Hi, our dealers in farm and building supplies keep asking for the same thing. Their customers stack 50 kg sacks of cement, fertiliser and feed by hand, and backs are giving out. I'd like us to make a pneumatic column balance manipulator: an arm on a floor column that takes the weight while one person steers the sack. We'd sell about 300 a year through those dealers. It has to cost us no more than €3,000 to build, or they'll go back to selling secondhand hoists.

It must lift a 50 kg sack on 6 bar; customers have 6 to 8 bar, and the inlet should be G1/4. There should be no electrics, because the sheds are dusty and often have only a compressor. Sacks are paper or woven plastic, lie flat, and measure up to 420 mm across and 150 mm thick. It should pick them off the floor and set them down with their underside at 1.75 m, anywhere from 1 m to 3.5 m from the column. Ceilings are 3.5 m. The foot gets a 750 mm square of concrete. Reckon on 500 sacks a day for ten years. The structure must also stand a 150 kg proof load. A loaded arm should move with less than 50 N and stay where it's left. If the air fails or a hose comes off, the sack mustn't drop, and nobody should be able to let go of it in mid-air.

Dealers deliver by van, so no unit longer than 2.4 m, and under 300 kg all told. We have saws, lathes, mills, a press brake, welding and a paint booth. Our regular suppliers do castings, forgings, plastic mouldings, gears, laser and plasma cutting, tube bending, grinding and plating.

The designer's answer:

## What one sack does to a 4.4 m arm

I allow 30 kg for the gripper and the cylinder it hangs on, so 80 kg hangs at the tip, or 785 N. Two links of 2 m with a 412 mm elbow frame between them reach 4,412 mm when level. With the arms' own weight, that tilts the column by about 4.8 kN·m, and the elbow by about 2.2 kN·m. The 150 kg proof load raises the first figure to about 9.1 kN·m. Ten years at 500 sacks a day is roughly 1.25 million lifts, so welds are judged by the sack's share of the stress.

## Getting from the floor to 1.75 m under a 3.5 m ceiling

| Choice | Option | Result |
|---|---|---|
| Lift | One vertical cylinder | 1,750 stroke + 230 ends + 341 to the jaw tips + 1,750 height puts its pin at 4.07 m: too high |
| | Counterweight | 80 kg at 2 m needs 320 kg at 0.5 m: over the mass limit |
| | **Air-lifted boom and short hanging cylinder** | Chosen |
| Reach | One long jib | Breaks the 2.4 m limit |
| | **Two 2 m links with an elbow** | Chosen |
| Slew | Spindle alone | 4.8 kN·m in its 60 mm seat is 226 MPa at every lift |
| | **Short hub, with rollers on the column** | Chosen |
| Grip | Suction | Woven sacks leak |
| | **Two scooping jaws** | Chosen |

The boom pivots 2,384 mm above the floor and swings from −37° to +12°, so its tip travels from 1,188 to 2,799 mm. That travel of 1,611 mm alone would fall 139 mm short. At −37° the tip also moves 75 mm sideways for each 100 mm it rises, which would drag a sack against its neighbours. The hanging cylinder adds a straight 350 mm.

## Column and slew

The column is 203.2 × 6.35 mm tube. Where it is turned to 201.6 mm for the rollers, it sees 29 MPa with a sack (4.8 kN·m / 163,000 mm³) and 56 MPa at proof. The 660 mm base has four M16 anchors on a 580 mm square.

The hub turns on two taper roller bearings. Two rollers at the foot of an upright run on the column 277 mm below its top, about 0.34 m below the hub's middle. With the elbow straight, the pair takes 4.8 / 0.34 = 14 kN, or 7.5 kN each at their 20° spread. With the elbow bent, one lifts off and the other may carry 13 kN (an estimate), while the spindle takes the rest. So the rollers are steel, each on two 3205 bearings with a static rating of 14.3 kN apiece. Eccentric axles bring them onto the track, which is turned to 201.6 mm after ring, cap and spindle are welded in.

Rolling bearings alone would let a loaded arm drift: a column 2 mm per metre out of plumb turns it with 9.6 N·m (4.8 kN·m × 0.002). So a nylon pad under the roller plate rubs on the track. For 10 N·m it needs 10 / 0.101 = 99 N of friction, or about 400 N of pressure at a friction of 0.25. A set screw presses it on through a polyurethane spring, and it can wear by 4 mm.

The beam is 63.5 × 88.9 × 4.76 mm. Unbraced, it would see about 150 MPa at the hub and lean the elbow's axis by 1.3°. That lean would drive a loaded boom with 50 N·m. A strut from the upright's foot to the beam's outer end makes it a truss.

## An elbow that stays put without a brake

Two dry PTFE-lined bushes of 45 mm bore sit about 0.11 m apart, so each carries 20 kN. At a friction of 0.07 they resist with 2 × 20,000 × 0.0225 × 0.07 = 63 N·m, or 26 N at the tip. That holds the boom and can still be pushed by hand. Ball bearings would let it drift.

The frame hangs from the pin's collar. Its lower rail is a separate piece, because a closed frame couldn't pass round the sleeve. A rubber buffer stops the elbow at 160° each way.

## Boom, hanger and jaws

| Axis | Needs | Has at 6 bar |
|---|---|---|
| Boom, at its top | 785 N × 1.96 m + 170 for boom and cylinder = 1,710 N·m | 4,712 N × 0.423 m = 1,990 N·m |
| Hanger | 78 kg = 765 N | 1,680 N |
| Each jaw, shut, with half the sack on its sloping tip | 245 N down × 0.065 m + 136 N outward × 0.237 m = 48 N·m | 98 N·m |

Slew, elbow and the gripper's turn are moved by hand.

The lift cylinder's lower eye sits on the post 40 mm below the middle of the lower rail. Level with the rail, its lever at the top would be 0.386 m and leave only 8% to spare, where seal friction usually takes 10%.

The boom is 47.6 × 4.76 mm square tube. The sack adds 49 MPa at the lift lugs (490 N × 971 mm / 9,790 mm³). A 38 mm tube would see 84 MPa there.

The jaws are bent plates 500 mm wide that open to about 485 mm. Each has its own 50 mm cylinder, and a crossed link keeps them in step. The cylinders lie diagonally opposite each other, so both halves share their pieces. Plates that close the saddle's ends keep the housing from twisting.

## Pieces for 300 a year

Castings and forgings would need patterns or dies for each shape. Stock tube, cut plate and welding jigs suit this volume and the cost aim.

| Pieces | Material | Process and what it asks |
|---|---|---|
| Column, beam, struts, frame, boom | S355 | Sawn tube, straight cuts and bevels |
| Base, cap, roller plate | S355 | Plasma-cut; cap turned, anchor and axle holes drilled |
| Hub, elbow sleeve | S355 | Turned; seats bored after their end plate is welded on |
| End plates | S355 | Sawn flat bar, hollowed on the mill |
| Spindle, elbow pin | S355 | Turned, seats ground |
| Lugs, cheeks, ribs, levers | S355 | Laser-cut; pin holes drilled or reamed |
| Hood, walls, saddle, jaws | S355 | Laser-cut and bent |
| Handle, valve plate, gussets | S235 | Bent or notched tube; laser-cut sheet |
| Rollers; axles; pivot pins | C45; 42CrMo4; C45 | Turned, zinc plated |
| Boom bushes | Phosphor bronze | Turned |
| Brake block | S235 | Sawn square bar, bored and tapped |
| Brake pad | Nylon (PA6) | Turned |

Cylinders, bearings, seals, rod ends, valves and fittings are bought.

## Air that knows whether there is a sack

One hand valve feeds boom and hanger from one line. The hanger draws a sack in at about 2.7 bar and the boom needs at least 3.8, so the hanger moves first. A feeler between the jaws vents the line at 2.7 bar until a sack lifts it.

Check valves hold the grip and the lift if the supply fails. Hose-burst valves let the load sink slowly. The "open" signal passes only below 1.5 bar in the hanger. A threshold of 2.6 bar would lie only about 0.1 bar below what a hanging 50 kg sack gives, so lighter sacks could be released near the floor, and even that one while seal friction carries a tenth of the weight. With that friction, 1.5 bar holds sacks from 20 kg up (0.15 N/mm² × 2,800 mm² / 0.9 = 467 N, or 48 kg, less 28 kg of gripper). Empty jaws open only when set down or with the boom on its lower stop.

Air rises inside the column and through the hollow spindle to a rotary union, so slewing is endless. Hoses of 8 mm are tied along the arms, with slack at the elbow, boom pivot and tip. There are no cables.

## Assembly and service

The weldments are painted with their seats masked. On site, the column is anchored plumb and the arm lowered onto the spindle. The slew nut is tightened and the rollers are turned in. The brake's pad, spring and screw go in from behind, and the screw is turned until the arm takes 10 N at 1 m to move. The frame's pin drops through the sleeve and the lower rail goes on from below. Boom, lift cylinder and bench-built gripper follow, then the hoses, and the throttles are set. Hub and boom pivot have grease nipples, and the pivot pins come out by one nut each.

## Check against the brief

| Target | Verdict |
|---|---|
| 50 kg at 6 bar | Not shown: at the top, 1,990 N·m less 10% for seal friction leaves 1,790 against 1,710. The 5% between them, or 0.3 bar, is all that the valves may take, and friction and gripper mass are estimates. Unless measured losses fit, the lift needs a longer lever or a larger bore |
| Floor to 1.75 m | Met: open jaws reach the floor with 54 mm of stroke left, and shut tips reach 1.88 m |
| 1 to 3.5 m | Met: 0.87 m at worst folded, 4.02 m at the lower stop |
| 3.5 m ceiling | Met: the hose arch tops out near 3.02 m |
| 750 mm foot | Met: 660 mm; the anchors' hold in the customer's concrete to be tested. If the square is a separate block, its depth must be asked: at proof it takes 24 kN of weight to keep it from tipping (9.1 kN·m / 0.375 m) |
| Sack size | Width fits, 485 mm open against 420; grip on 150 mm sacks to be tested |
| Air only, G1/4 | Met: the shut-off valve's inlet is G1/4 and nothing is electric. Hub, elbow and rollers are sealed against dust; the boom bushes' wear in it is to be tested |
| 150 kg proof | To be tested; the elbow pin is estimated at 210 MPa. The boom must rest on its lower stop, since holding this load above it would take 8 to 11 bar |
| Under 50 N, stays put | Elbow 26 N by calculation; the slew's brake adds about 10 N·m, or 10 N at 1 m, which holds the arm at up to 2 mm per metre out of plumb. Missed in a straight pull at 3.5 m: with the boom level, 63 N·m / 1.33 m at the elbow and 10 N·m × 0.43 per metre at the slew make 52 N, and more with it lowered. The elbow's bushes must sit further apart, then be tested with both joints turning |
| Air failure, no release in mid-air | Air failure to be tested; release by the lever met by calculation, since a hanging 50 kg sack keeps at least 2.5 bar in the hanger (765 N × 0.9 / 2,800 mm²) and the jaws open only below 1.5. The manual vents on the jaw cylinders' check valves bypass this, so they must be changed for ones that need a tool |
| 1.25 million lifts | To be tested; a sack puts 49 MPa on the boom at its lugs. The other welds and the wear of bushes and rollers have yet to be worked out |
| 2.4 m, 300 kg | Met: 2.11 m; about 240 kg by adding up the pieces (the first estimate was 210 kg) |
| €3,000 | Not costed; quotes and shop hours must be added up before release. Hand-moved axes, stock tube, shared jaw pieces and rollers instead of a slewing ring serve it |

Weak spots, all still open:
- If a sack tears out, the gripper may jump 0.3 to 0.7 m, because the plain lift cylinder has no rod lock. A hydraulic check beside it must hold the rise to working speed; its size and price have to be worked out.
- Sacks under about 20 kg can still be released in the first 0.27 m above the floor, where the boom is on its lower stop. I have to ask whether such sacks will be lifted; if so, the interlock must also feel that the sack is set down.
- The hanger runs out only once the boom is on its lower stop, so a sack set on a stack comes down on the boom's arc. If the dealers can't live with that drag, the hanger needs a hand valve of its own.

The model that follows still lacks the hydraulic check, the wider-set elbow bushes and the new jaw check valves. They must be in it, and tried along with the lift at 6 bar, the slew brake and the release threshold, before I release it.

design.py (build123d, millimetres) builds the pieces and their assembly, and ends with product, the parts list, where each made piece names the folder of its shop programs. Its other words: bodies: what moves as one, the first standing still; joins: how the copies of a body hold; joints: a tree, each at 0 in the pose drawn; stops: copies that meet at the end of a range; loops: pins that close a linkage; cables: drawn only; order: each copy with the way it comes from, and how far; show: about six seconds of the product at work; stands: false if it is held, hung or bolted down; mounted: what a wall, door or bench holds; carries: the load of its use; yearly: how many are made in a year; spec: the ratings, loads, sizes and flows of such a product; drives: what moves each axis; tools: tool points with their payload. Part 1 of 4:

FILE: design.py
"""Pneumatic column balance manipulator for bags: column, swing arm, elbow frame, boom, hanger and clamshell gripper."""

import math
from collections import namedtuple

from build123d import *


Tube = namedtuple("Tube", "width height wall length start end", defaults=(0, 0))  # start, end: the saw's bevels
Pin = namedtuple("Pin", "d grip thread head proud", defaults=(-1.5,))  # proud: its shoulder beyond the grip
Cone_bearing = namedtuple("Cone_bearing", "bore outer width cup roller count angle")
Circlip = namedtuple("Circlip", "thick groove slot lug back hole gap")
Flanged_bush = namedtuple("Flanged_bush", "bore outer length flange wall")
Rod_end = namedtuple("Rod_end", "bore ball_width eye_width head ball reach tapped neck flats hexagon")
Air_cylinder = namedtuple("Air_cylinder", "bore stroke body square cap ties tie rod stand_out thread screwed collar spigot port")
Port = namedtuple("Port", "d pitch length flats")


def sin(angle):
    return math.sin(math.radians(angle))


def cos(angle):
    return math.cos(math.radians(angle))


def tan(angle):
    return math.tan(math.radians(angle))


def slope(rise, run):
    return math.degrees(math.atan2(rise, run))


BASE_TURN = -28
SLEW_ANGLE = -96
ELBOW_ANGLE = -87  # from straight
BOOM_ANGLE = 7.3  # above level
YAW_ANGLE = -16

# Stock and fits
SHEET, THIN, FLAT, CHEEK, PLATE, HEAVY = 3.04, 4.76, 6.35, 7.94, 9.53, 15.88
SAFE_CORNER = 6  # of sheet that a hand can meet
TUBE_CORNER = 1.5  # outside radius of box tube, in walls
LEAD_IN = 0.8
PIN_PLAY = 0.05
SEAT_FREE, CUP_TIGHT = 0.02, 0.025  # cones slide on g6 shafts and are clamped by their nuts; outer rings sit in N7 bores
SEAT_FILLET = 1  # under a cone's chamfer
PITCH = {3: 0.5, 4: 0.7, 5: 0.8, 6: 1, 8: 1.25, 10: 1.5, 12: 1.75, 16: 2, 20: 2.5}
FINE = 1.5
M3_HOLE, M4_HOLE, M8_HOLE = 3.4, 4.5, 9
G1_8, G1_4, G3_8, G1_2 = Port(9.73, 0.907, 6, 13), Port(13.16, 1.337, 7, 16), Port(16.66, 1.337, 8, 20), Port(20.96, 1.814, 9, 24)  # ISO 228
HOSE, JAW_HOSE, PILOT_HOSE = 8, 6, 4

# Base and column
BASE_SIZE = 660
ANCHOR, ANCHOR_HOLE, ANCHOR_SQUARE, ANCHOR_TOP = 16, 18, 580, 55
DRAIN = 170  # it also lets the hose be fed up the column
COLUMN_D, COLUMN_WALL, COLUMN_TOP = 203.2, 6.35, 2000
COLUMN_BORE = COLUMN_D - 2 * COLUMN_WALL
HEAD_FOOT, HEAD_PREP = -370, 4  # from the top: a length of its own that fits the lathe; its butt weld is dressed flush
TRACK_D, TRACK_TOP, TRACK_RUN_OUT = 201.6, -190, 8  # the rollers' track is turned with ring and cap welded in, and painted with the rest
GUSSET_FOOT, GUSSET_HEIGHT, GUSSET_NOSE = 195, 320, 6
CAP_THICK, CAP_RIM, CAP_PLAY, WELD_PREP = 25.4, 12.7, 0.3, 5  # below its rim the cap is a spigot in the tube
RING_D, RING_BORE, RING_THICK, RING_SLIT = COLUMN_BORE - 0.1, 130, 12.7, 4  # it backs the rollers' track; it springs into the tube, and the slit is welded shut

# Air supply, behind the column
SUPPLY_TURN, SUPPLY_HEIGHT, SUPPLY_OUT = 76, 1200, 148
FILTER_BODY, FILTER_NECK, BRACKET_WIDTH = 40, 28, 50
INLET_HEIGHT, INLET_HOLE = 1040, 25

# Slew; heights from the column's top
FOOT_BEARING = Cone_bearing(60, 85, 17, 14, 5.8, 34, 12.5)  # 32912, below
SLEW_BEARING = Cone_bearing(45, 75, 20, 15.5, 7, 23, 14.5)  # 32009, above
HUB_CLIP = Circlip(2.5, 78, 2.65, 7.8, 6.6, 3, 10)  # DIN 472, 75
BACKING_BORE, BACKING_THICK = 68, 3  # a ring on that circlip is the upper cup's shoulder, and keeps the lugs from the cage
HUB_D, HUB_FOOT, HUB_TOP = 95.25, 4, 120
SLEW_LOW, SLEW_HIGH = 16, 93  # the backs of the two cones
FOOT_D, FOOT_DEPTH = 88, 19  # the spindle's foot is sunk in the cap, so that its weld lies outside the bent section
COLLAR_D, COLLAR_FILLET, SPINDLE_THREAD, SPINDLE_TOP, SPINDLE_BORE = 70, 3, 40, 111, 14.5
SLEW_SEAL_WIDTH, SLEW_NUT_D, SLEW_NUT_HEIGHT = 8, 58, 14  # the nut is tightened from above with a pegged socket
SLEW_SPACER_FOOT, SLEW_SPACER_TOP = 66, 52  # the nut clamps both cones on this spacer, which is faced to leave no play
UNION_THREAD, UNION_LENGTH, UNION_D, UNION_NECK = 16, 12, 20, 15
COVER_THICK, COVER_SPIGOT, COVER_SCREW, COVER_CIRCLE, COVER_TAPPED = 4, 5, 3, 85, 6
COVER_SEAL_D, COVER_SEAL_WIDTH = 35, 7
NIPPLE, HUB_NIPPLE = 6, 55

# Swing arm
ARM_LENGTH, BEAM_TOP = 2000, 114
SLEEVE_D, SLEEVE_LENGTH, SLEEVE_MID = 73.025, 158, 51
END_PLATE_WIDTH, HUB_PLATE_HEIGHT, ELBOW_PLATE_HEIGHT = 76.2, 104, 152
END_PLATE_THICK = 25.4  # each is hollowed to its tube and welded all round, so that the beam's side walls meet the tube's
BEAM_START, BEAM_END = HUB_D / 2 + PLATE, ARM_LENGTH - SLEEVE_D / 2 - PLATE
BEAM = Tube(63.5, 88.9, THIN, BEAM_END - BEAM_START)
BEAM_UNDER = BEAM_TOP - BEAM.height
UPRIGHT_AT, UPRIGHT_FOOT = 188, -305
UPRIGHT = Tube(63.5, 63.5, THIN, BEAM_UNDER - UPRIGHT_FOOT)
STRUT_SIZE, STRUT_WALL, PAD_LENGTH = 50.8, 3.175, 280
STRUT_FOOT = (UPRIGHT_AT + UPRIGHT.height / 2, UPRIGHT_FOOT + 28)
STRUT_KNEE = (BEAM_END - PAD_LENGTH, BEAM_UNDER - STRUT_SIZE / 2)
STRUT_SLOPE = slope(STRUT_KNEE[1] - STRUT_FOOT[1], STRUT_KNEE[0] - STRUT_FOOT[0])
STRUT = Tube(STRUT_SIZE, STRUT_SIZE, STRUT_WALL, math.dist(STRUT_FOOT, STRUT_KNEE), STRUT_SLOPE, STRUT_SLOPE / 2)
STRUT_PAD = Tube(STRUT_SIZE, STRUT_SIZE, STRUT_WALL, PAD_LENGTH, -STRUT_SLOPE / 2)
ROLLER_D, ROLLER_HEIGHT, ROLLER_SPREAD, ROLLER_PLATE_THICK = 63.5, 44, 20, 19.05
ROLLER_X, ROLLER_Y = (TRACK_D + ROLLER_D) / 2 * cos(ROLLER_SPREAD), (TRACK_D + ROLLER_D) / 2 * sin(ROLLER_SPREAD)
ROLLER_BEARING, ROLLER_LIP = (25, 52, 20.6), 46  # two 3205
ECCENTRIC = 2  # turning an axle by its bolt's head brings the roller onto the column
AXLE_STUD = Pin(20, ROLLER_PLATE_THICK, 16, 40)
AXLE_FOOT, AXLE_STEP_D, AXLE_STEP, AXLE_BOLT, AXLE_TAPPED = 6, 33, 1, 12, 20
AXLE_X, AXLE_Y = ROLLER_X - ECCENTRIC * sin(ROLLER_SPREAD), ROLLER_Y + ECCENTRIC * cos(ROLLER_SPREAD)
ROLLER_LOW = UPRIGHT_FOOT + AXLE_FOOT
BRAKE_SIZE, BRAKE_FRONT, BRAKE_LIP, BRAKE_TAPPED, BRAKE_BACK, BRAKE_THREAD = 31.75, 5, 9, 42, 65, 20  # a block under the roller plate; distances from the track
BRAKE_NOSE, BRAKE_HEAD, BRAKE_SHOULDER, BRAKE_SEAT = 13, 17, 13, 28  # the pad's head passes the thread; from its shoulder to the block's lip it may wear
BRAKE_SPRING = (6.5, 16, 19)  # squeezed from 20
BRAKE_Z = UPRIGHT_FOOT - ROLLER_PLATE_THICK - BRAKE_SIZE / 2

# Elbow and frame; heights from the sleeve's middle
ELBOW_BUSH = Flanged_bush(45, 50, 26, 58, 2.5)  # ISO 3547; two run dry, and their friction holds the loaded boom where it is left
ELBOW_COLLAR, ELBOW_FILLET, ELBOW_FLOAT, ELBOW_SPIGOT = 69, 2, 0.4, 35  # the frame hangs by the pin's collar on the upper bush
ELBOW_SEAL_D, ELBOW_SEAL_WIDTH = 62, 8
ELBOW_SWING, ELBOW_THREAD, ELBOW_PIN_END = 160, 16, -167
FRAME_SIZE, RAIL_Z, LOW_Z, POST_X, POST_TOP = 50.8, 122, -115, 331, 353
EYE_Z = LOW_Z - 40  # the lift cylinder's lower eye sits below the lower rail, for a longer lever
BOSS_D, BOSS_BORE, BOSS_FOOT, BOSS_TOP = 52, ELBOW_BUSH.bore, -141, -ELBOW_COLLAR - ELBOW_FLOAT
BOSS_FLOOR, BOSS_HOLE = -133, 17  # the nut clamps this floor on the pin's shoulder, so the bushes are not pinched
BAR_HEIGHT, BAR_GAP, BAR_TAIL, BAR_BOLT, BAR_HOLE = 44.45, BOSS_D, 14, 12, 12.5
BAR_FLOAT = 2  # up and down, in slots under the bolt's washers
POST_BACK, POST_FACE, POST_FOOT = POST_X - FRAME_SIZE / 2, POST_X + FRAME_SIZE / 2, EYE_Z - BAR_HEIGHT / 2
POST_VENT, POST_VENT_Z = 5, 228  # in the side toward +y; it lets the hot air out in welding
POST_SLEEVE_D = 25.4  # the bars clamp on its ends, clear of the post
WEB_LENGTH, WEB_Z = 230, LOW_Z + 10  # it backs the bars where they meet the buffer, and ends where they must spring onto the post
RAIL_TOP = RAIL_Z + FRAME_SIZE / 2
POST = Tube(FRAME_SIZE, FRAME_SIZE, THIN, POST_TOP - POST_FOOT)
RAIL = Tube(FRAME_SIZE, FRAME_SIZE, THIN, POST_X)
DIAGONAL_SLOPE = 31.5
DIAGONAL_FOOT = FRAME_SIZE / 2 / sin(DIAGONAL_SLOPE) - FRAME_SIZE / 2  # where its axis meets the rail's top
DIAGONAL = Tube(FRAME_SIZE, FRAME_SIZE, STRUT_WALL, (POST_BACK - DIAGONAL_FOOT) / cos(DIAGONAL_SLOPE), DIAGONAL_SLOPE - 90, DIAGONAL_SLOPE)
PIVOT_X, PIVOT_Z, PIVOT_NOSE, PIVOT_CHEEK_HEIGHT = 412, 333, 30, 56
EYE_X, FORK_GAP = 442, 26
SHIM = (20, 28, 0.5)  # DIN 988; chosen to fill the fork as welded
STOP_PIN_D, STOP_D, STOP_BORE, STOP_LENGTH, BUFFER_LENGTH = 31.75, 70, 30, 50, 40
STOP_AT = ARM_LENGTH - (BAR_GAP / 2 + FLAT + STOP_D / 2) / sin(ELBOW_SWING)

# Boom; from its pivot
BOOM_LENGTH, BOOM_SIZE, BOOM_TAIL, BOOM_SHORT = 2000, 47.625, 30, 28
BOOM = Tube(BOOM_SIZE, BOOM_SIZE, THIN, BOOM_TAIL + BOOM_LENGTH - BOOM_SHORT)
BOOM_SLEEVE_D, BUSH_SEAT, BUSH_LENGTH, BUSH_FLANGE_D, BUSH_FLANGE, BUSH_TIGHT = 31.75, 25, 20, 31, 1.25, 0.06
LUG_X, LUG_DROP, LUG_WIDTH = 1004, 58, 50
TIP_BACK, TIP_NOSE, TIP_HEIGHT = 82, 25, 54
SPACER_D, SPACER_BORE = 22.225, 16.5  # faced to suit the fork as welded
BOOM_PIN = Pin(20, FRAME_SIZE + 2 * CHEEK, 16, 28.575, 0.4)  # its nut seats on the shoulder, so the cheeks cannot pinch the boom
KEEPER_WIDTH, KEEPER_HEIGHT, KEEPER_GAP = 12, 24, 0.5  # it lies against a flat of that pin's head
LIFT_PIN = Pin(20, FORK_GAP + 2 * PLATE, 16, 28.575)
TIP_PIN = Pin(16, BOOM_SIZE + 2 * THIN, 12, 22.225)
PIN_HEAD, GREASE_WAY = 8, 3
GREASE_DEPTH = PIN_HEAD + BOOM_PIN.grip / 2 + GREASE_WAY

# Cylinders: rods, threads, ports, spigots and bolt squares of ISO 15552; rod ends of ISO 12240-4
LIFT = Air_cylinder(100, 400, 603, 112, 35, 89, 10, 25, 35, 20, 40, 45, 55, G1_2)
HANGER = Air_cylinder(63, 350, 471, 75, 32, 56.5, 8, 20, 37, 16, 32, 36, 45, G3_8)
LIFT_END = Rod_end(20, 25, 18, 46, 34.93, 77, 33, 27.5, 30, 10)
HANGER_END = Rod_end(16, 21, 15, 38, 28.58, 64, 28, 22, 22, 8)
LIFT_EYE, CAP_TAPPED, SPIGOT_HEIGHT, CUSHION_SCREW = 32, 16, 4, 8
LIFT_SHUT = LIFT_EYE + LIFT.body + LIFT.stand_out + LIFT.thread / 2 + LIFT_END.reach  # pin to pin
HANGER_SHUT = HANGER.body + HANGER.stand_out + HANGER.thread / 2 + HANGER_END.reach  # tip pin to rear face

# Gripper; from the middle of the housing's top, the handle toward -y
HOUSING_WIDTH, HOUSING_DEPTH, HOUSING_HEIGHT, HOUSING_TOP, SHOULDER_DROP = 340, 340, 180, 250, 100
HOOD_WIDTH, WALL_FLANGE, BEND_RADIUS, THICK_BEND_RADIUS = HOUSING_WIDTH - 2 * SHEET, 44, 5, 9
RETURN_WIDTH, RETURN_TOP, RETURN_FOOT = 18, -103, -166  # each wall's upright edges are folded in
RELIEF_WIDTH, RELIEF_DEPTH = 3, 9  # at both ends of those folds
SHOULDER_SLOPE = slope(SHOULDER_DROP, (HOUSING_DEPTH - HOUSING_TOP) / 2)
SHOULDER_LENGTH = SHOULDER_DROP / sin(SHOULDER_SLOPE)
LEVER_X, SLOT_WIDTH, SLOT_START, SLOT_CORNER = 88, 56, 24, 4
HOOD_WINDOW, WINDOW_CORNER, GROMMET_HOLE, GROMMET_X, GROMMET_Y = 80, 8, 20, 42, -98
GROMMETS = [(k * GROMMET_X, GROMMET_Y) for k in (1, -1, 0)]  # for the two jaw cylinders and the bag valve
SADDLE_DROP, SADDLE_WIDTH, SADDLE_LENGTH, SADDLE_BORE = 45, 116, 130, HANGER.spigot + 0.5
SADDLE_END_DEPTH, BREATHER_NOTCH = 23, 30  # a plate closes each end of the saddle; its notch lets the breather's socket in and dust out
SHAFT_Y, SHAFT_D, JOURNAL_D = 118, 22.225, 20
BLOCK_X, BLOCK_HEIGHT, BLOCK_BOLTS, BLOCK_LENGTH, BLOCK_WIDTH, BLOCK_FOOT, BLOCK_BOLT = 141, 28, 80, 100, 20, 10, 8  # KP004
INSERT_D, INSERT_COLLAR, GRUB = 30, 10, 5
SHAFT_Z = SHEET + BLOCK_HEIGHT - HOUSING_HEIGHT
SHAFT_FLOAT = 1.5  # until the grub screws are set
SHAFT_SHOULDER, SHAFT_END = BLOCK_X - BLOCK_WIDTH / 2 - INSERT_COLLAR - SHAFT_FLOAT, BLOCK_X + BLOCK_WIDTH / 2
JAW_WIDTH, JAW_TOP_WIDTH = 500, 370
TONGUE_WIDTH, NECK_FILLET = 200, 10  # tongue and neck keep a finger's 25 (ISO 13854) from the walls over the whole swing
TONGUE_BACK, TONGUE_OUT, TONGUE_TOP = 12, 44, SHAFT_D / 2 + THIN
JAW_SLOPE, JAW_BEND, JAW_NECK, JAW_UPPER, JAW_LOWER = 48, 56, 60, 105, 105
JAW_HOLE, JAW_HOLE_PITCH, UPPER_HOLES, LOWER_HOLES, UPPER_ROW, LOWER_ROW = 60, 90, 4, 5, 49, 55
LEVER_ARM, LEVER_LEAN, LEVER_EYE, LEVER_FOOT = 95, 23, 13, 50  # its foot runs over the bend, and so far down the neck
JAW_RIB_DEPTH, JAW_RIB_REACH, JAW_RIB_NOSE, JAW_RIB_START = 24, 12, 4, 10  # two ribs under each jaw carry its torque from the shaft round the knee
LEVER_PIN = (-LEVER_ARM * sin(LEVER_LEAN), LEVER_ARM * cos(LEVER_LEAN))
RAM_BORE, RAM_STROKE, RAM_D, RAM_BODY, RAM_CAP, RAM_EYE, RAM_EYE_WIDTH = 50, 75, 56, 130, 20, 20, 16
RAM_ROD, RAM_THREAD, RAM_STAND_OUT, RAM_TILT, RAM_FLAT = 16, 12, 18, 5, 26
RAM_PIN, RAM_HOLE, RAM_PIN_GRIP = 12, 12.2, 24.5
CLIP_GROOVE, CLIP_D, CLIP_THICK = 10, 20, 1.2  # DIN 6799
CLEVIS_REACH, CLEVIS_SIZE, CLEVIS_GAP = 48, 24, 12  # ISO 8140
RAM_SHUT = RAM_EYE + RAM_BODY + RAM_STAND_OUT + RAM_THREAD / 2 + CLEVIS_REACH
RAM_Y, RAM_Z = SHAFT_Y + LEVER_PIN[0] - RAM_SHUT * cos(RAM_TILT), SHAFT_Z + LEVER_PIN[1] - RAM_SHUT * sin(RAM_TILT)
RIB_GAP, RIB_EYE, RIB_DEPTH, RIB_HAUNCH, RIB_RELIEF = RAM_EYE_WIDTH + 2, 14, 28, 20, 8  # a pair of ribs under the hood holds each rear eye
CRANK_ARM, CRANK_FOOT, CRANK_GAP, LINK_WIDTH = 35, 4, 8, 24  # a crossed link between forks on the two shafts keeps the jaws in step
NOTCH_WIDTH, NOTCH_DEPTH = CRANK_GAP + 2 * CHEEK + 1, 21  # in the tongue, for a fork

# Handle and valves
HANDLE_D, HANDLE_WALL, HANDLE_RADIUS, HANDLE_Y, HANDLE_TOP, HANDLE_FOOT = 22.225, 1.5, 50, -240, 115, -96
HANDLE_X = HOUSING_WIDTH / 2 + FLAT + HANDLE_D / 2
CROSSBAR_Z, STAY_Z, STAY_END, COPE_SHORT = -10, -82, -45, 4
TAB_Y, TAB_Z, TAB_LENGTH, TAB_HEIGHT, TAB_BOLTS, TAB_BOLT_Z, TAB_BOLT = -85, -68, 80, 60, 40, -52, 8
PANEL_WIDTH, PANEL_TOP, PANEL_FLANGE = 190, 126, 60
PANEL_FRONT = HANDLE_Y + HANDLE_D / 2
VALVE_X, VALVE_Z, VALVE_NECK, PANEL_NECK_HOLE, VALVE_THROW, PANEL_SCREW = 55, 78, 20, 21, 15, 4
VALVE_SIZE, VALVE_MIDDLE = (68, 48, 28), 16
VALVE_SCREWS = [(28, -14), (28, 14)]
PORT_PITCH = 2 * G1_8.flats  # room for an open spanner between neighbours
VALVE_PORTS = {port: (VALVE_MIDDLE + k * PORT_PITCH / 2, 14 if k % 2 else -14) for k, port in enumerate("RAPBS", -2)}
REGULATOR_X, REGULATOR_Z, REGULATOR_SIZE, REGULATOR_SCREWS, REGULATOR_PORTS = -52, 30, (52, 34, 34), 20, 2 * G1_4.flats
POWER_SIZE = (5 * PORT_PITCH + 4, 40, 18)  # the jaws' air-operated valve hangs under the plate's top flange
POWER_PORTS = {port: k * PORT_PITCH for k, port in enumerate("RAPBS", -2)}  # its two pilots are in its ends
POWER_SCREWS = [(POWER_PORTS[port], -POWER_SIZE[1] / 2) for port in "RS"]
BURST_LENGTH = 22  # a hose-burst valve stands in each lifting port, and the feed throttle in the lift valve's inlet
INTERLOCK_PITCH = PILOT_HOSE + 6.4  # the interlock valve stands in a second port behind the hanger's front cap
BAG_VALVE_SIZE, BAG_VALVE_IN, BAG_VALVE_PORTS, BAG_VALVE_SCREWS = (26, 70, 36), 22, 36, 44  # on the left wall's flange
FEELER_PIVOT, FEELER_HUB, FEELER_LENGTH, FEELER_DROOP, FEELER_SWING = (30, 0, 14), 10, 195, 51, 45  # it hangs between the jaws to just above their knees

# Hose runs
BEAM_TIES, DIAGONAL_TIES, BOOM_TIES = (300, 825, 1350), (110, 250), (235, 640, 1130, 1500, 1830)
TIE_WIDTH, TIE_THICK, SMALL_TIE_WIDTH, SMALL_TIE_THICK = 4.8, 1.3, 2.5, 1
BARREL_WALL, HANGER_TIE = 3.5, 215  # the tie's height above the housing
ARCH = [((-20, 0, 125), (1, 0, 1.3)), ((85, 10, 212), (1, 0, 0)), ((163, 21, 153), (0.4, 0.1, -1)), ((178, 30, 50), (0, 0, -1)), ((140, 45, -75), (-1, 0.1, -1.2))]  # from the tip pin: place, heading
TIED_HOSE = (HOSE / 2 + 0.1, -HANGER.bore / 2 - BARREL_WALL - HOSE / 2)  # beside the barrel
TIED_PILOT = (PILOT_HOSE / 2 + 0.1, HANGER.bore / 2 + BARREL_WALL + PILOT_HOSE / 2)  # behind the barrel
FITTING_REACH, FITTING_AXIS, BRANCH_LENGTH, CONNECTOR_LENGTH, PILOT_REACH = 23.5, 15.5, 40, 44, 38

UP, DOWN = (Align.CENTER, Align.CENTER, Align.MIN), (Align.CENTER, Align.CENTER, Align.MAX)


# Shapes that many pieces share

def box_tube(tube):
    """Box tube along x from 0, its ends sawn at their bevels."""
    corner, over = TUBE_CORNER * tube.wall, 2 * tube.height
    with BuildPart() as part:
        with BuildSketch(Plane.YZ.offset(-over)):
            RectangleRounded(tube.width, tube.height, corner)
            RectangleRounded(tube.width - 2 * tube.wall, tube.height - 2 * tube.wall, corner - tube.wall, mode=Mode.SUBTRACT)
        extrude(amount=tube.length + 2 * over)
        split(bisect_by=Plane((0, 0, 0), z_dir=(1, 0, -tan(tube.start))))
        split(bisect_by=Plane((tube.length, 0, 0), z_dir=(-1, 0, tan(tube.end))))
    return part.part


def steps(*rows):
    """The (radius, z) line of a stepped round. A row is diameter, from, to, and the chamfers at its two ends; a bore's chamfers are negative."""
    line = []
    for d, low, high, first, last in rows:
        line += [(d / 2 - first, low), (d / 2, low + abs(first))] if first else [(d / 2, low)]
        line += [(d / 2, high - abs(last)), (d / 2 - last, high)] if last else [(d / 2, high)]
    return line


def half_section(outside, bore=None):
    bore = bore or [(0, outside[0][1]), (0, outside[-1][1])]
    with BuildSketch(Plane.XZ) as section:
        with BuildLine():
            Polyline(*outside, *bore[::-1], close=True)
        make_face()
    return section.sketch


def turned(outside, bore=None):
    with BuildPart() as part:
        revolve(half_section(outside, bore), Axis.Z)
    return part.part


def circle_at(part, d, z):
    return [edge for edge in part.edges().filter_by(GeomType.CIRCLE) if abs(2 * edge.radius - d) < 1e-4 and abs(edge.arc_center.Z - z) < 1e-4]


def ring(bore, outer, height):
    return turned(steps((outer, 0, height, 0, 0)), steps((bore, 0, height, 0, 0)))


def folded(plane, corners, thickness, radius):
    """The section of a bent sheet. Its outside runs clockwise through the corners; radius is the inside one."""
    points = [Vector(*p) for p in corners]
    normals = [(b - a).normalized().cross(Vector(0, 0, 1)) for a, b in zip(points, points[1:])]
    inside = [p + (m + n) * (thickness / (1 + m.dot(n))) for p, m, n in zip(points, normals[:1] + normals, normals + normals[-1:])]
    with BuildSketch(plane) as section:
        with BuildLine():
            FilletPolyline(*points, radius=radius + thickness)
            FilletPolyline(*inside, radius=radius)
            Line(points[0], inside[0])
            Line(points[-1], inside[-1])
        make_face()
    return section.sketch


def eye_plate(reach, width, thickness, hole):
    """A lug with a round end about its hole; its foot lies at x = -reach."""
    with BuildPart() as part:
        with BuildSketch():
            Circle(width / 2)
            Rectangle(reach, width, align=(Align.MAX, Align.CENTER))
            Circle(hole / 2, mode=Mode.SUBTRACT)
        extrude(amount=thickness)
    return part.part


def plain_plate(width, height, thickness, corner):
    with BuildPart() as part:
        with BuildSketch():
            RectangleRounded(width, height, corner)
        extrude(amount=thickness)
    return part.part


def pin_shoulder(pin):
    return pin.grip + pin.proud


def pin_run_out(pin):
    """The thread ends under the washer."""
    return pin_shoulder(pin) + 1.4 * PITCH[pin.thread]


def pin_end(pin):
    return pin.grip + 1.6 * pin.thread


def pin_shank(pin):
    return steps((pin.d - PIN_PLAY, 0, pin_shoulder(pin), 0, 0.5), (pin.thread, pin_shoulder(pin), pin_end(pin), 0, 1.4))


# Base and column

def make_base_plate():
    with BuildPart() as part:
        with BuildSketch():
            RectangleRounded(BASE_SIZE, BASE_SIZE, 10)
            Circle(DRAIN / 2, mode=Mode.SUBTRACT)
            with GridLocations(ANCHOR_SQUARE, ANCHOR_SQUARE, 2, 2):
                Circle(ANCHOR_HOLE / 2, mode=Mode.SUBTRACT)
        extrude(amount=HEAVY)
    return part.part


def make_column():
    with BuildPart() as part:
        with BuildSketch(Plane.XY.offset(HEAVY)):
            Circle(COLUMN_D / 2)
            Circle(COLUMN_BORE / 2, mode=Mode.SUBTRACT)
        extrude(amount=COLUMN_TOP + HEAD_FOOT - HEAVY)
        with Locations(Plane((COLUMN_D / 2, 0, INLET_HEIGHT), z_dir=(1, 0, 0))):
            Hole(INLET_HOLE / 2, 2 * COLUMN_WALL)
    return part.part


HEAD_OUTSIDE = steps((TRACK_D, HEAD_FOOT, TRACK_TOP, HEAD_PREP, 0), (COLUMN_D, TRACK_TOP + TRACK_RUN_OUT, -CAP_RIM, 0, 0))


def make_column_head():
    return turned(HEAD_OUTSIDE, steps((COLUMN_BORE, HEAD_FOOT, -CAP_RIM, 0, 0)))


def make_gusset():
    with BuildPart() as part:
        with BuildSketch():
            Polygon((0, 0), (GUSSET_FOOT, 0), (GUSSET_FOOT, GUSSET_NOSE), (GUSSET_NOSE, GUSSET_HEIGHT), (0, GUSSET_HEIGHT), align=None)
        extrude(amount=FLAT)
    return part.part


def disc(d, bore, thickness):
    with BuildPart() as part:
        Cylinder(d / 2, thickness, align=UP)
        Hole(bore / 2)
    return part.part


CAP_OUTSIDE = steps((COLUMN_BORE - CAP_PLAY, 0, CAP_THICK - CAP_RIM, 1.5, 0), (COLUMN_D, CAP_THICK - CAP_RIM, CAP_THICK, WELD_PREP, LEAD_IN))
CAP_INSIDE = steps((COLLAR_D, 0, CAP_THICK - FOOT_DEPTH, 0, 0), (FOOT_D, CAP_THICK - FOOT_DEPTH, CAP_THICK, 0, -WELD_PREP))


def make_column_cap():
    return turned(CAP_OUTSIDE, CAP_INSIDE)


def make_column_ring():
    with BuildPart() as part:
        add(disc(RING_D, RING_BORE, RING_THICK))
        Box(RING_D, RING_SLIT, RING_THICK, align=(Align.MIN, Align.CENTER, Align.MIN), mode=Mode.SUBTRACT)
    return part.part


def make_filter_bracket():
    with BuildPart() as part:
        with BuildSketch():
            with Locations((SUPPLY_OUT, 0)):
                Circle(BRACKET_WIDTH / 2)
            Rectangle(SUPPLY_OUT, BRACKET_WIDTH, align=(Align.MIN, Align.CENTER))
            Circle(COLUMN_D / 2, mode=Mode.SUBTRACT)
            with Locations((SUPPLY_OUT, 0)):
                Circle(FILTER_NECK / 2 + 0.25, mode=Mode.SUBTRACT)
        extrude(amount=THIN)
    return part.part


# Slew

HUB_SEATS = (SLEW_LOW + FOOT_BEARING.width, SLEW_HIGH - SLEW_BEARING.width)
SPINDLE_RELIEF = (SPINDLE_THREAD - 2.4, SLEW_HIGH - 4, SLEW_HIGH - 1)
FOOT_SEAT = (FOOT_BEARING.bore - SEAT_FREE, SLEW_LOW, HUB_SEATS[0] + 2)
SLEW_SEAT = (SLEW_BEARING.bore - SEAT_FREE, HUB_SEATS[1] - 4, SPINDLE_RELIEF[1])
SPINDLE_OUTSIDE = steps(
    (COLLAR_D - PIN_PLAY, -CAP_THICK - 8, -FOOT_DEPTH, LEAD_IN, 0),
    (FOOT_D - 0.2, -FOOT_DEPTH, 0, 0.5, WELD_PREP),
    (COLLAR_D, 0, SLEW_LOW, 0, LEAD_IN),
    (*FOOT_SEAT, 0, 0),  # the taper between the two seats leads the lower cone on
    (*SLEW_SEAT, 0, LEAD_IN),
    (*SPINDLE_RELIEF, 0, 0),
    (SPINDLE_THREAD, SPINDLE_RELIEF[2], SPINDLE_TOP, 0, 1.2))
SPINDLE_TAPPED = UNION_LENGTH + 3


def make_spindle():
    with BuildPart() as part:
        revolve(half_section(SPINDLE_OUTSIDE), Axis.Z)
        fillet(circle_at(part, COLLAR_D, 0), COLLAR_FILLET)
        fillet(circle_at(part, *FOOT_SEAT[:2]), SEAT_FILLET)
        with Locations((0, 0, SPINDLE_TOP)):
            Hole(SPINDLE_BORE / 2)  # the supply hose rises through it
            Hole(UNION_THREAD / 2, SPINDLE_TAPPED)
    return part.part


SLEW_SPACER_OUTSIDE = steps((SLEW_SPACER_FOOT, HUB_SEATS[0], HUB_SEATS[0] + 15, 0.3, 0), (SLEW_SPACER_TOP, HUB_SEATS[1] - 3, HUB_SEATS[1], 0, 0.3))
SLEW_SPACER_INSIDE = steps((FOOT_BEARING.bore + 0.3, HUB_SEATS[0], FOOT_SEAT[2] + 1, -0.5, 0), (SLEW_BEARING.bore + 0.3, SLEW_SEAT[1] + 1, HUB_SEATS[1], 0, 0))


def make_slew_spacer():
    return turned(SLEW_SPACER_OUTSIDE, SLEW_SPACER_INSIDE)


HUB_BORES = (FOOT_BEARING.outer - CUP_TIGHT, SLEW_BEARING.outer - CUP_TIGHT)
HUB_CLIP_Z = HUB_SEATS[1] - BACKING_THICK - HUB_CLIP.thick
HUB_GROOVE = (HUB_CLIP.groove, HUB_CLIP_Z, HUB_CLIP_Z + HUB_CLIP.slot)
HUB_OUTSIDE = steps((HUB_D, HUB_FOOT, HUB_TOP, 0.5, 0.5))
HUB_INSIDE = steps(
    (HUB_BORES[0], HUB_FOOT, HUB_SEATS[0], -LEAD_IN, 0),
    (HUB_BORES[1], HUB_SEATS[0], HUB_GROOVE[1], 0, 0),
    (*HUB_GROOVE, 0, 0),
    (HUB_BORES[1], HUB_GROOVE[2], HUB_TOP, 0, -LEAD_IN))
COVER_SCREWS = [(COVER_CIRCLE / 2 * cos(a), COVER_CIRCLE / 2 * sin(a)) for a in (60, 180, 300)]


def make_hub():
    with BuildPart() as part:
        revolve(half_section(HUB_OUTSIDE, HUB_INSIDE), Axis.Z)
        with Locations(*[(x, y, HUB_TOP) for x, y in COVER_SCREWS]):
            Hole(COVER_SCREW / 2, COVER_TAPPED)
        with Locations(Plane((-HUB_D / 2, 0, HUB_NIPPLE), z_dir=(-1, 0, 0))):
            Hole(NIPPLE / 2, HUB_D / 4)
    return part.part


BACKING_OUTSIDE, BACKING_INSIDE = steps((SLEW_BEARING.outer - 0.2, 0, BACKING_THICK, 0, 0.3)), steps((BACKING_BORE, 0, BACKING_THICK, 0, -0.3))


def make_backing_ring():
    return turned(BACKING_OUTSIDE, BACKING_INSIDE)


COVER_OUTSIDE = steps((SLEW_BEARING.outer - 0.1, -COVER_SPIGOT, 0, 0.5, 0), (HUB_D, 0, COVER_THICK, 0, LEAD_IN))
COVER_BORE = UNION_D + 3
COVER_INSIDE = steps((COVER_BORE, -COVER_SPIGOT, COVER_THICK - COVER_SEAL_WIDTH, 0, 0), (COVER_SEAL_D, COVER_THICK - COVER_SEAL_WIDTH, COVER_THICK, 0, -0.5))


def make_hub_cover():
    with BuildPart() as part:
        revolve(half_section(COVER_OUTSIDE, COVER_INSIDE), Axis.Z)
        with Locations(*COVER_SCREWS):
            Hole(M3_HOLE / 2)
    return part.part


# Swing arm

def make_beam():
    return box_tube(BEAM)


def make_upright():
    return box_tube(UPRIGHT)


def make_strut():
    return box_tube(STRUT)


def make_strut_pad():
    with BuildPart() as part:
        add(box_tube(STRUT_PAD))
        with Locations((STOP_AT - STRUT_KNEE[0], 0, 0)):
            Hole(STOP_PIN_D / 2)
    return part.part


def end_plate(height, d):
    """Its flat back lies on z = 0; the tube runs along x."""
    with BuildPart() as part:
        Box(height, END_PLATE_WIDTH, END_PLATE_THICK, align=UP)
        with BuildSketch(Plane.YZ):
            with Locations((0, PLATE + d / 2)):
                Circle(d / 2)
        extrude(amount=height / 2, both=True, mode=Mode.SUBTRACT)
    return part.part


def make_hub_plate():
    return end_plate(HUB_PLATE_HEIGHT, HUB_D)


def make_elbow_plate():
    return end_plate(ELBOW_PLATE_HEIGHT, SLEEVE_D)


def make_roller_plate():
    front, back, wide, narrow = COLUMN_D / 2 + 3, STRUT_FOOT[0] + 8, AXLE_Y + 22, UPRIGHT.width / 2 + 8
    with BuildPart() as part:
        with BuildSketch() as outline:
            Polygon((front, -wide), (ROLLER_X + 24, -wide), (back, -narrow), (back, narrow), (ROLLER_X + 24, wide), (front, wide), align=None)
            fillet(outline.vertices(), 10)
            with Locations((AXLE_X, AXLE_Y), (AXLE_X, -AXLE_Y)):
                Circle(AXLE_STUD.d / 2, mode=Mode.SUBTRACT)
        extrude(amount=ROLLER_PLATE_THICK)
    return part.part


ROLLER_OUTSIDE = steps((ROLLER_D, 0, ROLLER_HEIGHT, 1.5, 1.5))
ROLLER_STACK = 2 * ROLLER_BEARING[2]
ROLLER_INSIDE = steps((ROLLER_BEARING[1] - CUP_TIGHT, 0, ROLLER_STACK, -LEAD_IN, 0), (ROLLER_LIP, ROLLER_STACK, ROLLER_HEIGHT, 0, 0))
AXLE_END = 0.4 - AXLE_FOOT - ROLLER_STACK  # short of the bearings, so that the bolt clamps their inner rings
AXLE_SEAT = steps((ROLLER_BEARING[0], AXLE_END, -AXLE_FOOT, LEAD_IN, 0), (AXLE_STEP_D, -AXLE_FOOT, AXLE_STEP - AXLE_FOOT, 0, 0))
AXLE_SHANK = steps((AXLE_STUD.head, AXLE_STEP - AXLE_FOOT, 0, 0, 0)) + pin_shank(AXLE_STUD)


def make_roller():
    return turned(ROLLER_OUTSIDE, ROLLER_INSIDE)


def make_roller_axle():
    """The stud points along z."""
    with BuildPart() as part:
        revolve(half_section(AXLE_SHANK), Axis.Z)
        with Locations((ECCENTRIC, 0, 0)):
            add(turned(AXLE_SEAT))
        with Locations(Plane((ECCENTRIC, 0, AXLE_END), z_dir=(0, 0, -1))):
            Hole(AXLE_BOLT / 2, AXLE_TAPPED)
    return part.part


def make_stop_pin():
    """It passes through both walls of the pad."""
    return turned(steps((STOP_PIN_D, -STRUT_SIZE, STOP_LENGTH, 0, 0)))


BRAKE_BORE = steps(
    (BRAKE_NOSE + 0.5, BRAKE_FRONT - 1, BRAKE_LIP, 0, 0),
    (BRAKE_HEAD + 0.5, BRAKE_LIP, BRAKE_TAPPED, 0, 0),
    (BRAKE_THREAD, BRAKE_TAPPED, BRAKE_BACK + 1, 0, 0))


def make_brake_block():
    """The column's track lies on z = 0."""
    with BuildPart() as part:
        with Locations((0, 0, BRAKE_FRONT)):
            Box(BRAKE_SIZE, BRAKE_SIZE, BRAKE_BACK - BRAKE_FRONT, align=UP)
        revolve(half_section(BRAKE_BORE), Axis.Z, mode=Mode.SUBTRACT)
    return part.part


def make_brake_pad():
    """Its spigot holds the spring."""
    return turned(steps((BRAKE_NOSE, 0, BRAKE_SHOULDER, 0, 0), (BRAKE_HEAD, BRAKE_SHOULDER, BRAKE_SEAT, 0.5, 0.5), (BRAKE_SPRING[0], BRAKE_SEAT, BRAKE_SEAT + 6, 0, 0.5)))


# Elbow and frame

SLEEVE_SEAT = ELBOW_COLLAR - ELBOW_BUSH.wall
SLEEVE_OUTSIDE = steps((SLEEVE_D, -SLEEVE_LENGTH / 2, SLEEVE_LENGTH / 2, 0.5, 0.5))
SLEEVE_INSIDE = steps(
    (ELBOW_SEAL_D, -SLEEVE_LENGTH / 2, -SLEEVE_SEAT, -LEAD_IN, 0),
    (ELBOW_BUSH.outer, -SLEEVE_SEAT, SLEEVE_SEAT, -ELBOW_BUSH.wall, -ELBOW_BUSH.wall),  # the chamfers clear the bends of the flanges
    (ELBOW_SEAL_D, SLEEVE_SEAT, SLEEVE_LENGTH / 2, 0, -LEAD_IN))


def make_elbow_sleeve():
    return turned(SLEEVE_OUTSIDE, SLEEVE_INSIDE)


ELBOW_JOURNAL = ELBOW_BUSH.bore - PIN_PLAY
ELBOW_RUN_OUT = BOSS_FLOOR - 2 * PITCH[ELBOW_THREAD]
ELBOW_PIN_OUTSIDE = steps(
    (ELBOW_THREAD, ELBOW_PIN_END, BOSS_FLOOR, 1.4, 0),
    (ELBOW_JOURNAL, BOSS_FLOOR, ELBOW_COLLAR, 2, 0),
    (BOSS_D, ELBOW_COLLAR, RAIL_TOP - FRAME_SIZE, 0.5, 0),
    (ELBOW_SPIGOT - 0.1, RAIL_TOP - FRAME_SIZE, RAIL_TOP, 0, 2))
BOSS_OUTSIDE = steps((BOSS_D, BOSS_FOOT, BOSS_TOP, 0.5, LEAD_IN))
BOSS_SEAT = steps((BOSS_BORE, BOSS_FLOOR, BOSS_TOP, 0, -0.5))


def make_elbow_pin():
    with BuildPart() as part:
        revolve(half_section(ELBOW_PIN_OUTSIDE), Axis.Z)
        fillet(circle_at(part, ELBOW_JOURNAL, ELBOW_COLLAR), ELBOW_FILLET)  # it lies inside the bend of the bush
    return part.part


def make_boss():
    return turned(BOSS_OUTSIDE, steps((BOSS_HOLE, BOSS_FOOT, BOSS_FLOOR, 0, 0)) + BOSS_SEAT)


def make_post():
    with BuildPart() as part:
        add(box_tube(POST))
        with Locations(Plane((LOW_Z - POST_FOOT, 0, 0), z_dir=(0, 1, 0))):
            Hole(POST_SLEEVE_D / 2)
        with Locations(Plane((POST_VENT_Z - POST_FOOT, FRAME_SIZE / 2, 0), z_dir=(0, 1, 0))):
            Hole(POST_VENT / 2, 2 * POST.wall)
    return part.part


POST_SLEEVE_OUTSIDE = steps((POST_SLEEVE_D, 0, BAR_GAP, 2.5, 2.5))  # the chamfers take the welds, which are dressed to lead the bars on


def make_post_sleeve():
    return turned(POST_SLEEVE_OUTSIDE, steps((BAR_HOLE, 0, BAR_GAP, 0, 0)))


def make_rail():
    with BuildPart() as part:
        add(box_tube(RAIL))
        with Locations((FRAME_SIZE / 2, 0, 0)):
            Hole(ELBOW_SPIGOT / 2)
    return part.part


def make_diagonal():
    return box_tube(DIAGONAL)


def make_tube_cap():
    return plain_plate(FRAME_SIZE - THIN, FRAME_SIZE - THIN, SHEET, THIN)


def make_lower_bar():
    with BuildPart() as part:
        with BuildSketch():
            with Locations(((POST_FACE - BAR_TAIL) / 2, 0)):
                RectangleRounded(POST_FACE + BAR_TAIL, BAR_HEIGHT, 3)
            with Locations((POST_X, 0)):
                SlotCenterToCenter(2 * BAR_FLOAT, BAR_HOLE, rotation=90, mode=Mode.SUBTRACT)
        extrude(amount=FLAT)
    return part.part


def make_lower_web():
    return plain_plate(WEB_LENGTH, BAR_GAP, SHEET, 2)


def make_pin_keeper():
    return plain_plate(KEEPER_WIDTH, KEEPER_HEIGHT, FLAT, 2)


def make_pivot_cheek():
    with BuildPart() as part:
        with BuildSketch() as outline:
            with Locations((PIVOT_NOSE, POST_TOP + SHEET - PIVOT_Z)):
                Rectangle(PIVOT_X + PIVOT_NOSE - POST_BACK, PIVOT_CHEEK_HEIGHT, align=(Align.MAX, Align.MAX))
            fillet(outline.vertices().group_by(Axis.X)[-1], 8)
            Circle(BOOM_PIN.d / 2, mode=Mode.SUBTRACT)
        extrude(amount=CHEEK)
    return part.part


def make_cylinder_cheek():
    return eye_plate(EYE_X - POST_FACE, BAR_HEIGHT, PLATE, LIFT_PIN.d)


# Boom

def make_boom():
    with BuildPart() as part:
        add(box_tube(BOOM))
        with Locations(Plane((BOOM_TAIL, 0, 0), z_dir=(0, 1, 0))):
            Hole(BOOM_SLEEVE_D / 2)
    return part.part


BOOM_SLEEVE_OUTSIDE = steps((BOOM_SLEEVE_D - 0.1, -BOOM_SIZE / 2, BOOM_SIZE / 2, 1.8, 1.8))  # the chamfers take the welds, which are dressed flush
BOOM_SLEEVE_INSIDE = steps((BUSH_SEAT, -BOOM_SIZE / 2, BOOM_SIZE / 2, -0.5, -0.5))
BUSH_OUTSIDE = steps((BUSH_FLANGE_D, -BUSH_FLANGE, 0, 0, 0), (BUSH_SEAT + BUSH_TIGHT, 0, BUSH_LENGTH, 0, 0.5))
BUSH_INSIDE = steps((BOOM_PIN.d + BUSH_TIGHT, -BUSH_FLANGE, BUSH_LENGTH, 0, -0.5))  # the bore closes to size as it is pressed in
SPACER_LENGTH = (BOOM_SIZE - HANGER_END.ball_width) / 2
SPACER_OUTSIDE = steps((SPACER_D, 0, SPACER_LENGTH, 0, 1.2))
SPACER_INSIDE = steps((SPACER_BORE, 0, SPACER_LENGTH, 0, 0))


def make_boom_sleeve():
    return turned(BOOM_SLEEVE_OUTSIDE, BOOM_SLEEVE_INSIDE)


def make_boom_bush():
    return turned(BUSH_OUTSIDE, BUSH_INSIDE)


def make_tip_spacer():
    return turned(SPACER_OUTSIDE, SPACER_INSIDE)


def make_rod_lug():
    return eye_plate(LUG_DROP - BOOM_SIZE / 2, LUG_WIDTH, PLATE, LIFT_PIN.d)


def make_tip_cheek():
    with BuildPart() as part:
        with BuildSketch():
            with Locations((TIP_NOSE, BOOM_SIZE / 2)):
                RectangleRounded(TIP_BACK + TIP_NOSE, TIP_HEIGHT, 4, align=(Align.MAX, Align.MAX))
            Circle(TIP_PIN.d / 2, mode=Mode.SUBTRACT)
        extrude(amount=THIN)
    return part.part


def pivot_pin(pin):
    with BuildPart() as part:
        with BuildSketch():
            RegularPolygon(pin.head / 2, 6, major_radius=False)
        extrude(amount=-PIN_HEAD)
        revolve(half_section(pin_shank(pin)), Axis.Z)
    return part.part


def make_boom_pin():
    with BuildPart() as part:
        add(pivot_pin(BOOM_PIN))
        with Locations(Plane((0, 0, -PIN_HEAD), z_dir=(0, 0, -1))):  # grease runs from a nipple to between the bushes
            Hole((NIPPLE - PITCH[NIPPLE]) / 2, GREASE_DEPTH)
            Hole(NIPPLE / 2, PIN_HEAD)
        with Locations(Plane((BOOM_PIN.d / 2, 0, BOOM_PIN.grip / 2), z_dir=(1, 0, 0))):
            Hole(GREASE_WAY / 2, BOOM_PIN.d / 2)
    return part.part


def make_lift_pin():
    return pivot_pin(LIFT_PIN)


def make_tip_pin():
    return pivot_pin(TIP_PIN)


# Gripper

HOOD_CORNERS = [(-HOUSING_DEPTH / 2, -SHOULDER_DROP), (-HOUSING_TOP / 2, 0), (HOUSING_TOP / 2, 0), (HOUSING_DEPTH / 2, -SHOULDER_DROP)]


def make_hood():
    with BuildPart() as part:
        extrude(folded(Plane.YZ, HOOD_CORNERS, SHEET, BEND_RADIUS), HOOD_WIDTH / 2, both=True)
        with BuildSketch():
            RectangleRounded(HOOD_WINDOW, HOOD_WINDOW, WINDOW_CORNER)
            with Locations(*GROMMETS):
                Circle(GROMMET_HOLE / 2)
        extrude(amount=-SHEET, mode=Mode.SUBTRACT)
        shoulders = [Plane(Rot(0, 0, turn) * Pos(0, HOUSING_TOP / 2, 0) * Rot(-SHOULDER_SLOPE, 0, 0)) for turn in (0, 180)]
        with BuildSketch(*shoulders):  # a jaw's lever swings out through each slot
            with Locations((LEVER_X, SLOT_START)):
                RectangleRounded(SLOT_WIDTH, SHOULDER_LENGTH, SLOT_CORNER, align=(Align.CENTER, Align.MIN))
        extrude(amount=2 * SHEET, both=True, mode=Mode.SUBTRACT)
    return part.part


WALL_CORNERS = [(0, 0), (0, -HOUSING_HEIGHT), (-WALL_FLANGE, -HOUSING_HEIGHT)]  # x = 0 is its outside
RETURN_CORNERS = [(-RETURN_WIDTH, HOUSING_DEPTH / 2), (0, HOUSING_DEPTH / 2), (0, -HOUSING_DEPTH / 2), (-RETURN_WIDTH, -HOUSING_DEPTH / 2)]
RETURN_MIDDLE, RETURN_HEIGHT = (RETURN_TOP + RETURN_FOOT) / 2, RETURN_TOP - RETURN_FOOT
WALL_BLOCK_HOLES = [(BLOCK_X - HOUSING_WIDTH / 2, s * SHAFT_Y + k * BLOCK_BOLTS / 2) for s in (-1, 1) for k in (-1, 1)]
WALL_VALVE_HOLES = [(-BAG_VALVE_IN, k * BAG_VALVE_SCREWS / 2) for k in (-1, 1)]
WALL_TAB_HOLES = [(TAB_Y + k * TAB_BOLTS / 2, TAB_BOLT_Z) for k in (-1, 1)]


def make_right_wall():
    with BuildPart() as part:
        extrude(folded(Plane.XZ, WALL_CORNERS, SHEET, BEND_RADIUS), HOUSING_DEPTH / 2, both=True)
        with BuildSketch(Plane.YZ):
            Polygon((-HOUSING_DEPTH / 2, -HOUSING_HEIGHT - 1), (HOUSING_DEPTH / 2, -HOUSING_HEIGHT - 1), *HOOD_CORNERS[::-1], align=None)
        extrude(amount=WALL_FLANGE + 1, both=True, mode=Mode.INTERSECT)
        with Locations((0, 0, RETURN_MIDDLE)), GridLocations(0, HOUSING_DEPTH, 1, 2):
            Box(2 * SHEET, 2 * RELIEF_DEPTH, RETURN_HEIGHT + 2 * RELIEF_WIDTH, mode=Mode.SUBTRACT)
        extrude(folded(Plane.XY.offset(RETURN_FOOT), RETURN_CORNERS, SHEET, BEND_RADIUS), RETURN_HEIGHT, dir=(0, 0, 1))
        with Locations(*[(x, y, SHEET - HOUSING_HEIGHT) for x, y in WALL_BLOCK_HOLES]):
            Hole(M8_HOLE / 2, SHEET)
        with Locations(Plane.YZ), Locations(*WALL_TAB_HOLES):
            Hole(M8_HOLE / 2, SHEET)
    return part.part


def make_left_wall():
    with BuildPart() as part:
        add(make_right_wall())
        mirror(about=Plane.XZ, mode=Mode.REPLACE)
        with Locations(*[(x, y, SHEET - HOUSING_HEIGHT) for x, y in WALL_VALVE_HOLES]):
            Hole(M4_HOLE / 2, SHEET)
    return part.part


SADDLE_UNDER = -SADDLE_DROP - THIN
SADDLE_CORNERS = [(SADDLE_WIDTH / 2, -SHEET), (SADDLE_WIDTH / 2, SADDLE_UNDER), (-SADDLE_WIDTH / 2, SADDLE_UNDER), (-SADDLE_WIDTH / 2, -SHEET)]


def make_saddle():
    with BuildPart() as part:
        extrude(folded(Plane.XZ, SADDLE_CORNERS, THIN, THICK_BEND_RADIUS), SADDLE_LENGTH / 2, both=True)
        Hole(SADDLE_BORE / 2)
        with GridLocations(HANGER.ties, HANGER.ties, 2, 2):
            Hole(M8_HOLE / 2)
    return part.part


def on_shoulder(distance):
    """A place on the inside of the near shoulder, so far down from the hood's corner."""
    return SHEET * sin(SHOULDER_SLOPE) - HOUSING_TOP / 2 - distance * cos(SHOULDER_SLOPE), -SHEET * cos(SHOULDER_SLOPE) - distance * sin(SHOULDER_SLOPE)

def make_ram_rib():
    """Its x and y are the gripper's y and z."""
    end, front, foot = HOUSING_TOP / 2 - RIB_RELIEF, RAM_Y + RIB_EYE, on_shoulder((RIB_EYE - RAM_Z) / sin(SHOULDER_SLOPE))
    free = [(front, foot[1]), (front, -RIB_DEPTH - RIB_HAUNCH), (front + RIB_HAUNCH, -RIB_DEPTH), (end, -RIB_DEPTH)]
    with BuildPart() as part:
        with BuildSketch() as outline:
            Polygon((end, -SHEET), (-end, -SHEET), on_shoulder(RIB_RELIEF), foot, *free, align=None)
            fillet([outline.vertices().sort_by_distance((*corner, 0))[0] for corner in free], 12)
            with Locations((RAM_Y, RAM_Z)):
                Circle(RAM_HOLE / 2, mode=Mode.SUBTRACT)
        extrude(amount=SHEET)
    return part.part


def make_saddle_end():
    """The two make the saddle a box between the inner ribs, so that the jaw cylinders don't twist the hood."""
    half, foot = LEVER_X - RIB_GAP / 2 - SHEET, SADDLE_UNDER + THIN / 2  # the step takes a corner weld, clear of the hoses below
    with BuildPart() as part:
        with BuildSketch() as outline:
            Polygon((0, foot), (SADDLE_WIDTH / 2, foot), (half, -SADDLE_END_DEPTH), (half, -SHEET), (0, -SHEET), align=None)
            mirror(about=Plane.YZ)
            fillet(outline.vertices().group_by(Axis.Y)[0], SAFE_CORNER)
            SlotCenterPoint((0, foot), (0, HANGER.cap / 2 - SADDLE_DROP), BREATHER_NOTCH, mode=Mode.SUBTRACT)
        extrude(amount=SHEET)
    return part.part


JAW_KNEE = (TONGUE_OUT + (JAW_NECK + JAW_UPPER) * cos(JAW_SLOPE), TONGUE_TOP - (JAW_NECK + JAW_UPPER) * sin(JAW_SLOPE))
JAW_TIP = (JAW_KNEE[0] + JAW_LOWER * cos(JAW_SLOPE + JAW_BEND), JAW_KNEE[1] - JAW_LOWER * sin(JAW_SLOPE + JAW_BEND))
JAW_CORNERS = [(-TONGUE_BACK, TONGUE_TOP), (TONGUE_OUT, TONGUE_TOP), JAW_KNEE, JAW_TIP]  # about its shaft, y outward
JAW_TAPER_END = JAW_NECK + JAW_UPPER - 8  # the taper runs out before the bend


def make_jaw():
    upper = Plane(Pos(0, *JAW_CORNERS[1]) * Rot(-JAW_SLOPE, 0, 0))
    lower = Plane(Pos(0, *JAW_KNEE) * Rot(-JAW_SLOPE - JAW_BEND, 0, 0))
    with BuildPart() as part:
        extrude(folded(Plane.YZ, JAW_CORNERS, THIN, THICK_BEND_RADIUS), JAW_WIDTH / 2, both=True)
        fillet(part.edges().filter_by(lambda e: abs(e.length - THIN) < 0.01).group_by(Axis.Z)[0], SAFE_CORNER)
        with BuildSketch(upper) as scrap:
            Polygon((TONGUE_WIDTH / 2, -JAW_UPPER), (JAW_WIDTH / 2, -JAW_UPPER), (JAW_WIDTH / 2, JAW_TAPER_END), (JAW_TOP_WIDTH / 2, JAW_NECK), (TONGUE_WIDTH / 2, JAW_NECK), align=None)
            fillet(scrap.vertices().sort_by_distance((TONGUE_WIDTH / 2, JAW_NECK, 0))[0], NECK_FILLET)
            mirror(about=Plane.YZ)
            with Locations((0, JAW_NECK + UPPER_ROW)), GridLocations(JAW_HOLE_PITCH, 0, UPPER_HOLES, 1):
                Circle(JAW_HOLE / 2)
        extrude(amount=TONGUE_OUT + TONGUE_BACK, both=True, mode=Mode.SUBTRACT)
        with Locations(lower), Locations((0, LOWER_ROW)), GridLocations(JAW_HOLE_PITCH, 0, LOWER_HOLES, 1):
            Hole(JAW_HOLE / 2, THIN)
        with Locations((0, *JAW_CORNERS[0])):
            Box(NOTCH_WIDTH, 2 * NOTCH_DEPTH, 2 * THIN, mode=Mode.SUBTRACT)
    return part.part


SHAFT_OUTSIDE = steps(
    (JOURNAL_D - 0.02, -SHAFT_END, -SHAFT_SHOULDER, LEAD_IN, 0),
    (SHAFT_D, -SHAFT_SHOULDER, SHAFT_SHOULDER, 0, 0),
    (JOURNAL_D - 0.02, SHAFT_SHOULDER, SHAFT_END, 0, LEAD_IN))


def make_jaw_shaft():
    return turned(SHAFT_OUTSIDE)


def on_jaw(down, under=0):
    """A place so far down the jaw's upper face from its first corner, and so far under that face."""
    return Vector(*JAW_CORNERS[1]) + Vector(down, -under).rotate(Axis.Z, -JAW_SLOPE)


def make_jaw_lever():
    pin, toe, heel = Vector(*LEVER_PIN), on_jaw(LEVER_FOOT), Vector(0, TONGUE_TOP)
    rim, tip = Vector(0, LEVER_EYE).rotate(Axis.Z, -15), on_jaw(LEVER_FOOT, -JAW_RIB_NOSE)
    with BuildPart() as part:
        with BuildSketch():
            with BuildLine():
                FilletPolyline(heel, on_jaw(0), toe, radius=THICK_BEND_RADIUS + THIN)
                Line(toe, tip)
                TangentArc(pin + rim, tip, tangent=rim.rotate(Axis.Z, -90))
                ThreePointArc(pin + rim, pin + rim.rotate(Axis.Z, 90), pin - rim)
                TangentArc(pin - rim, heel, tangent=rim.rotate(Axis.Z, -90))
            make_face()
            with Locations(pin):
                Circle(RAM_PIN / 2, mode=Mode.SUBTRACT)
        extrude(amount=PLATE)
    return part.part


def make_jaw_rib():
    """It is hollowed to sit on the shaft, and leaves room for the shaft's own weld."""
    start, bend, knee = Vector(JAW_RIB_START, SHAFT_D / 2), on_jaw(THIN * tan(JAW_SLOPE / 2), THIN), on_jaw(JAW_NECK + JAW_UPPER - THIN * tan(JAW_BEND / 2), THIN)
    end, nose = (knee + Vector(JAW_RIB_REACH, -under).rotate(Axis.Z, -JAW_SLOPE - JAW_BEND) for under in (0, JAW_RIB_NOSE))
    knuckle, heel = on_jaw(JAW_NECK / 2, THIN + JAW_RIB_DEPTH), Vector(0, -SHAFT_D / 2 - JAW_RIB_NOSE)
    with BuildPart() as part:
        with BuildSketch():
            with BuildLine():
                FilletPolyline(start, bend, knee, end, radius=THICK_BEND_RADIUS)
                Line(end, nose)
                FilletPolyline(nose, knuckle, heel, radius=2 * JAW_RIB_DEPTH)
                Polyline(heel, (0, 0), (JAW_RIB_START, 0), start)
            make_face()
            Circle(SHAFT_D / 2, mode=Mode.SUBTRACT)
        extrude(amount=THIN)
    return part.part


def make_jaw_crank():
    """From its pin; the foot is hollowed to sit on the shaft."""
    with BuildPart() as part:
        add(eye_plate(CRANK_ARM - CRANK_FOOT, 2 * LEVER_EYE, CHEEK, RAM_HOLE))
        with Locations((-CRANK_ARM, 0)):
            Hole(SHAFT_D / 2)
    return part.part
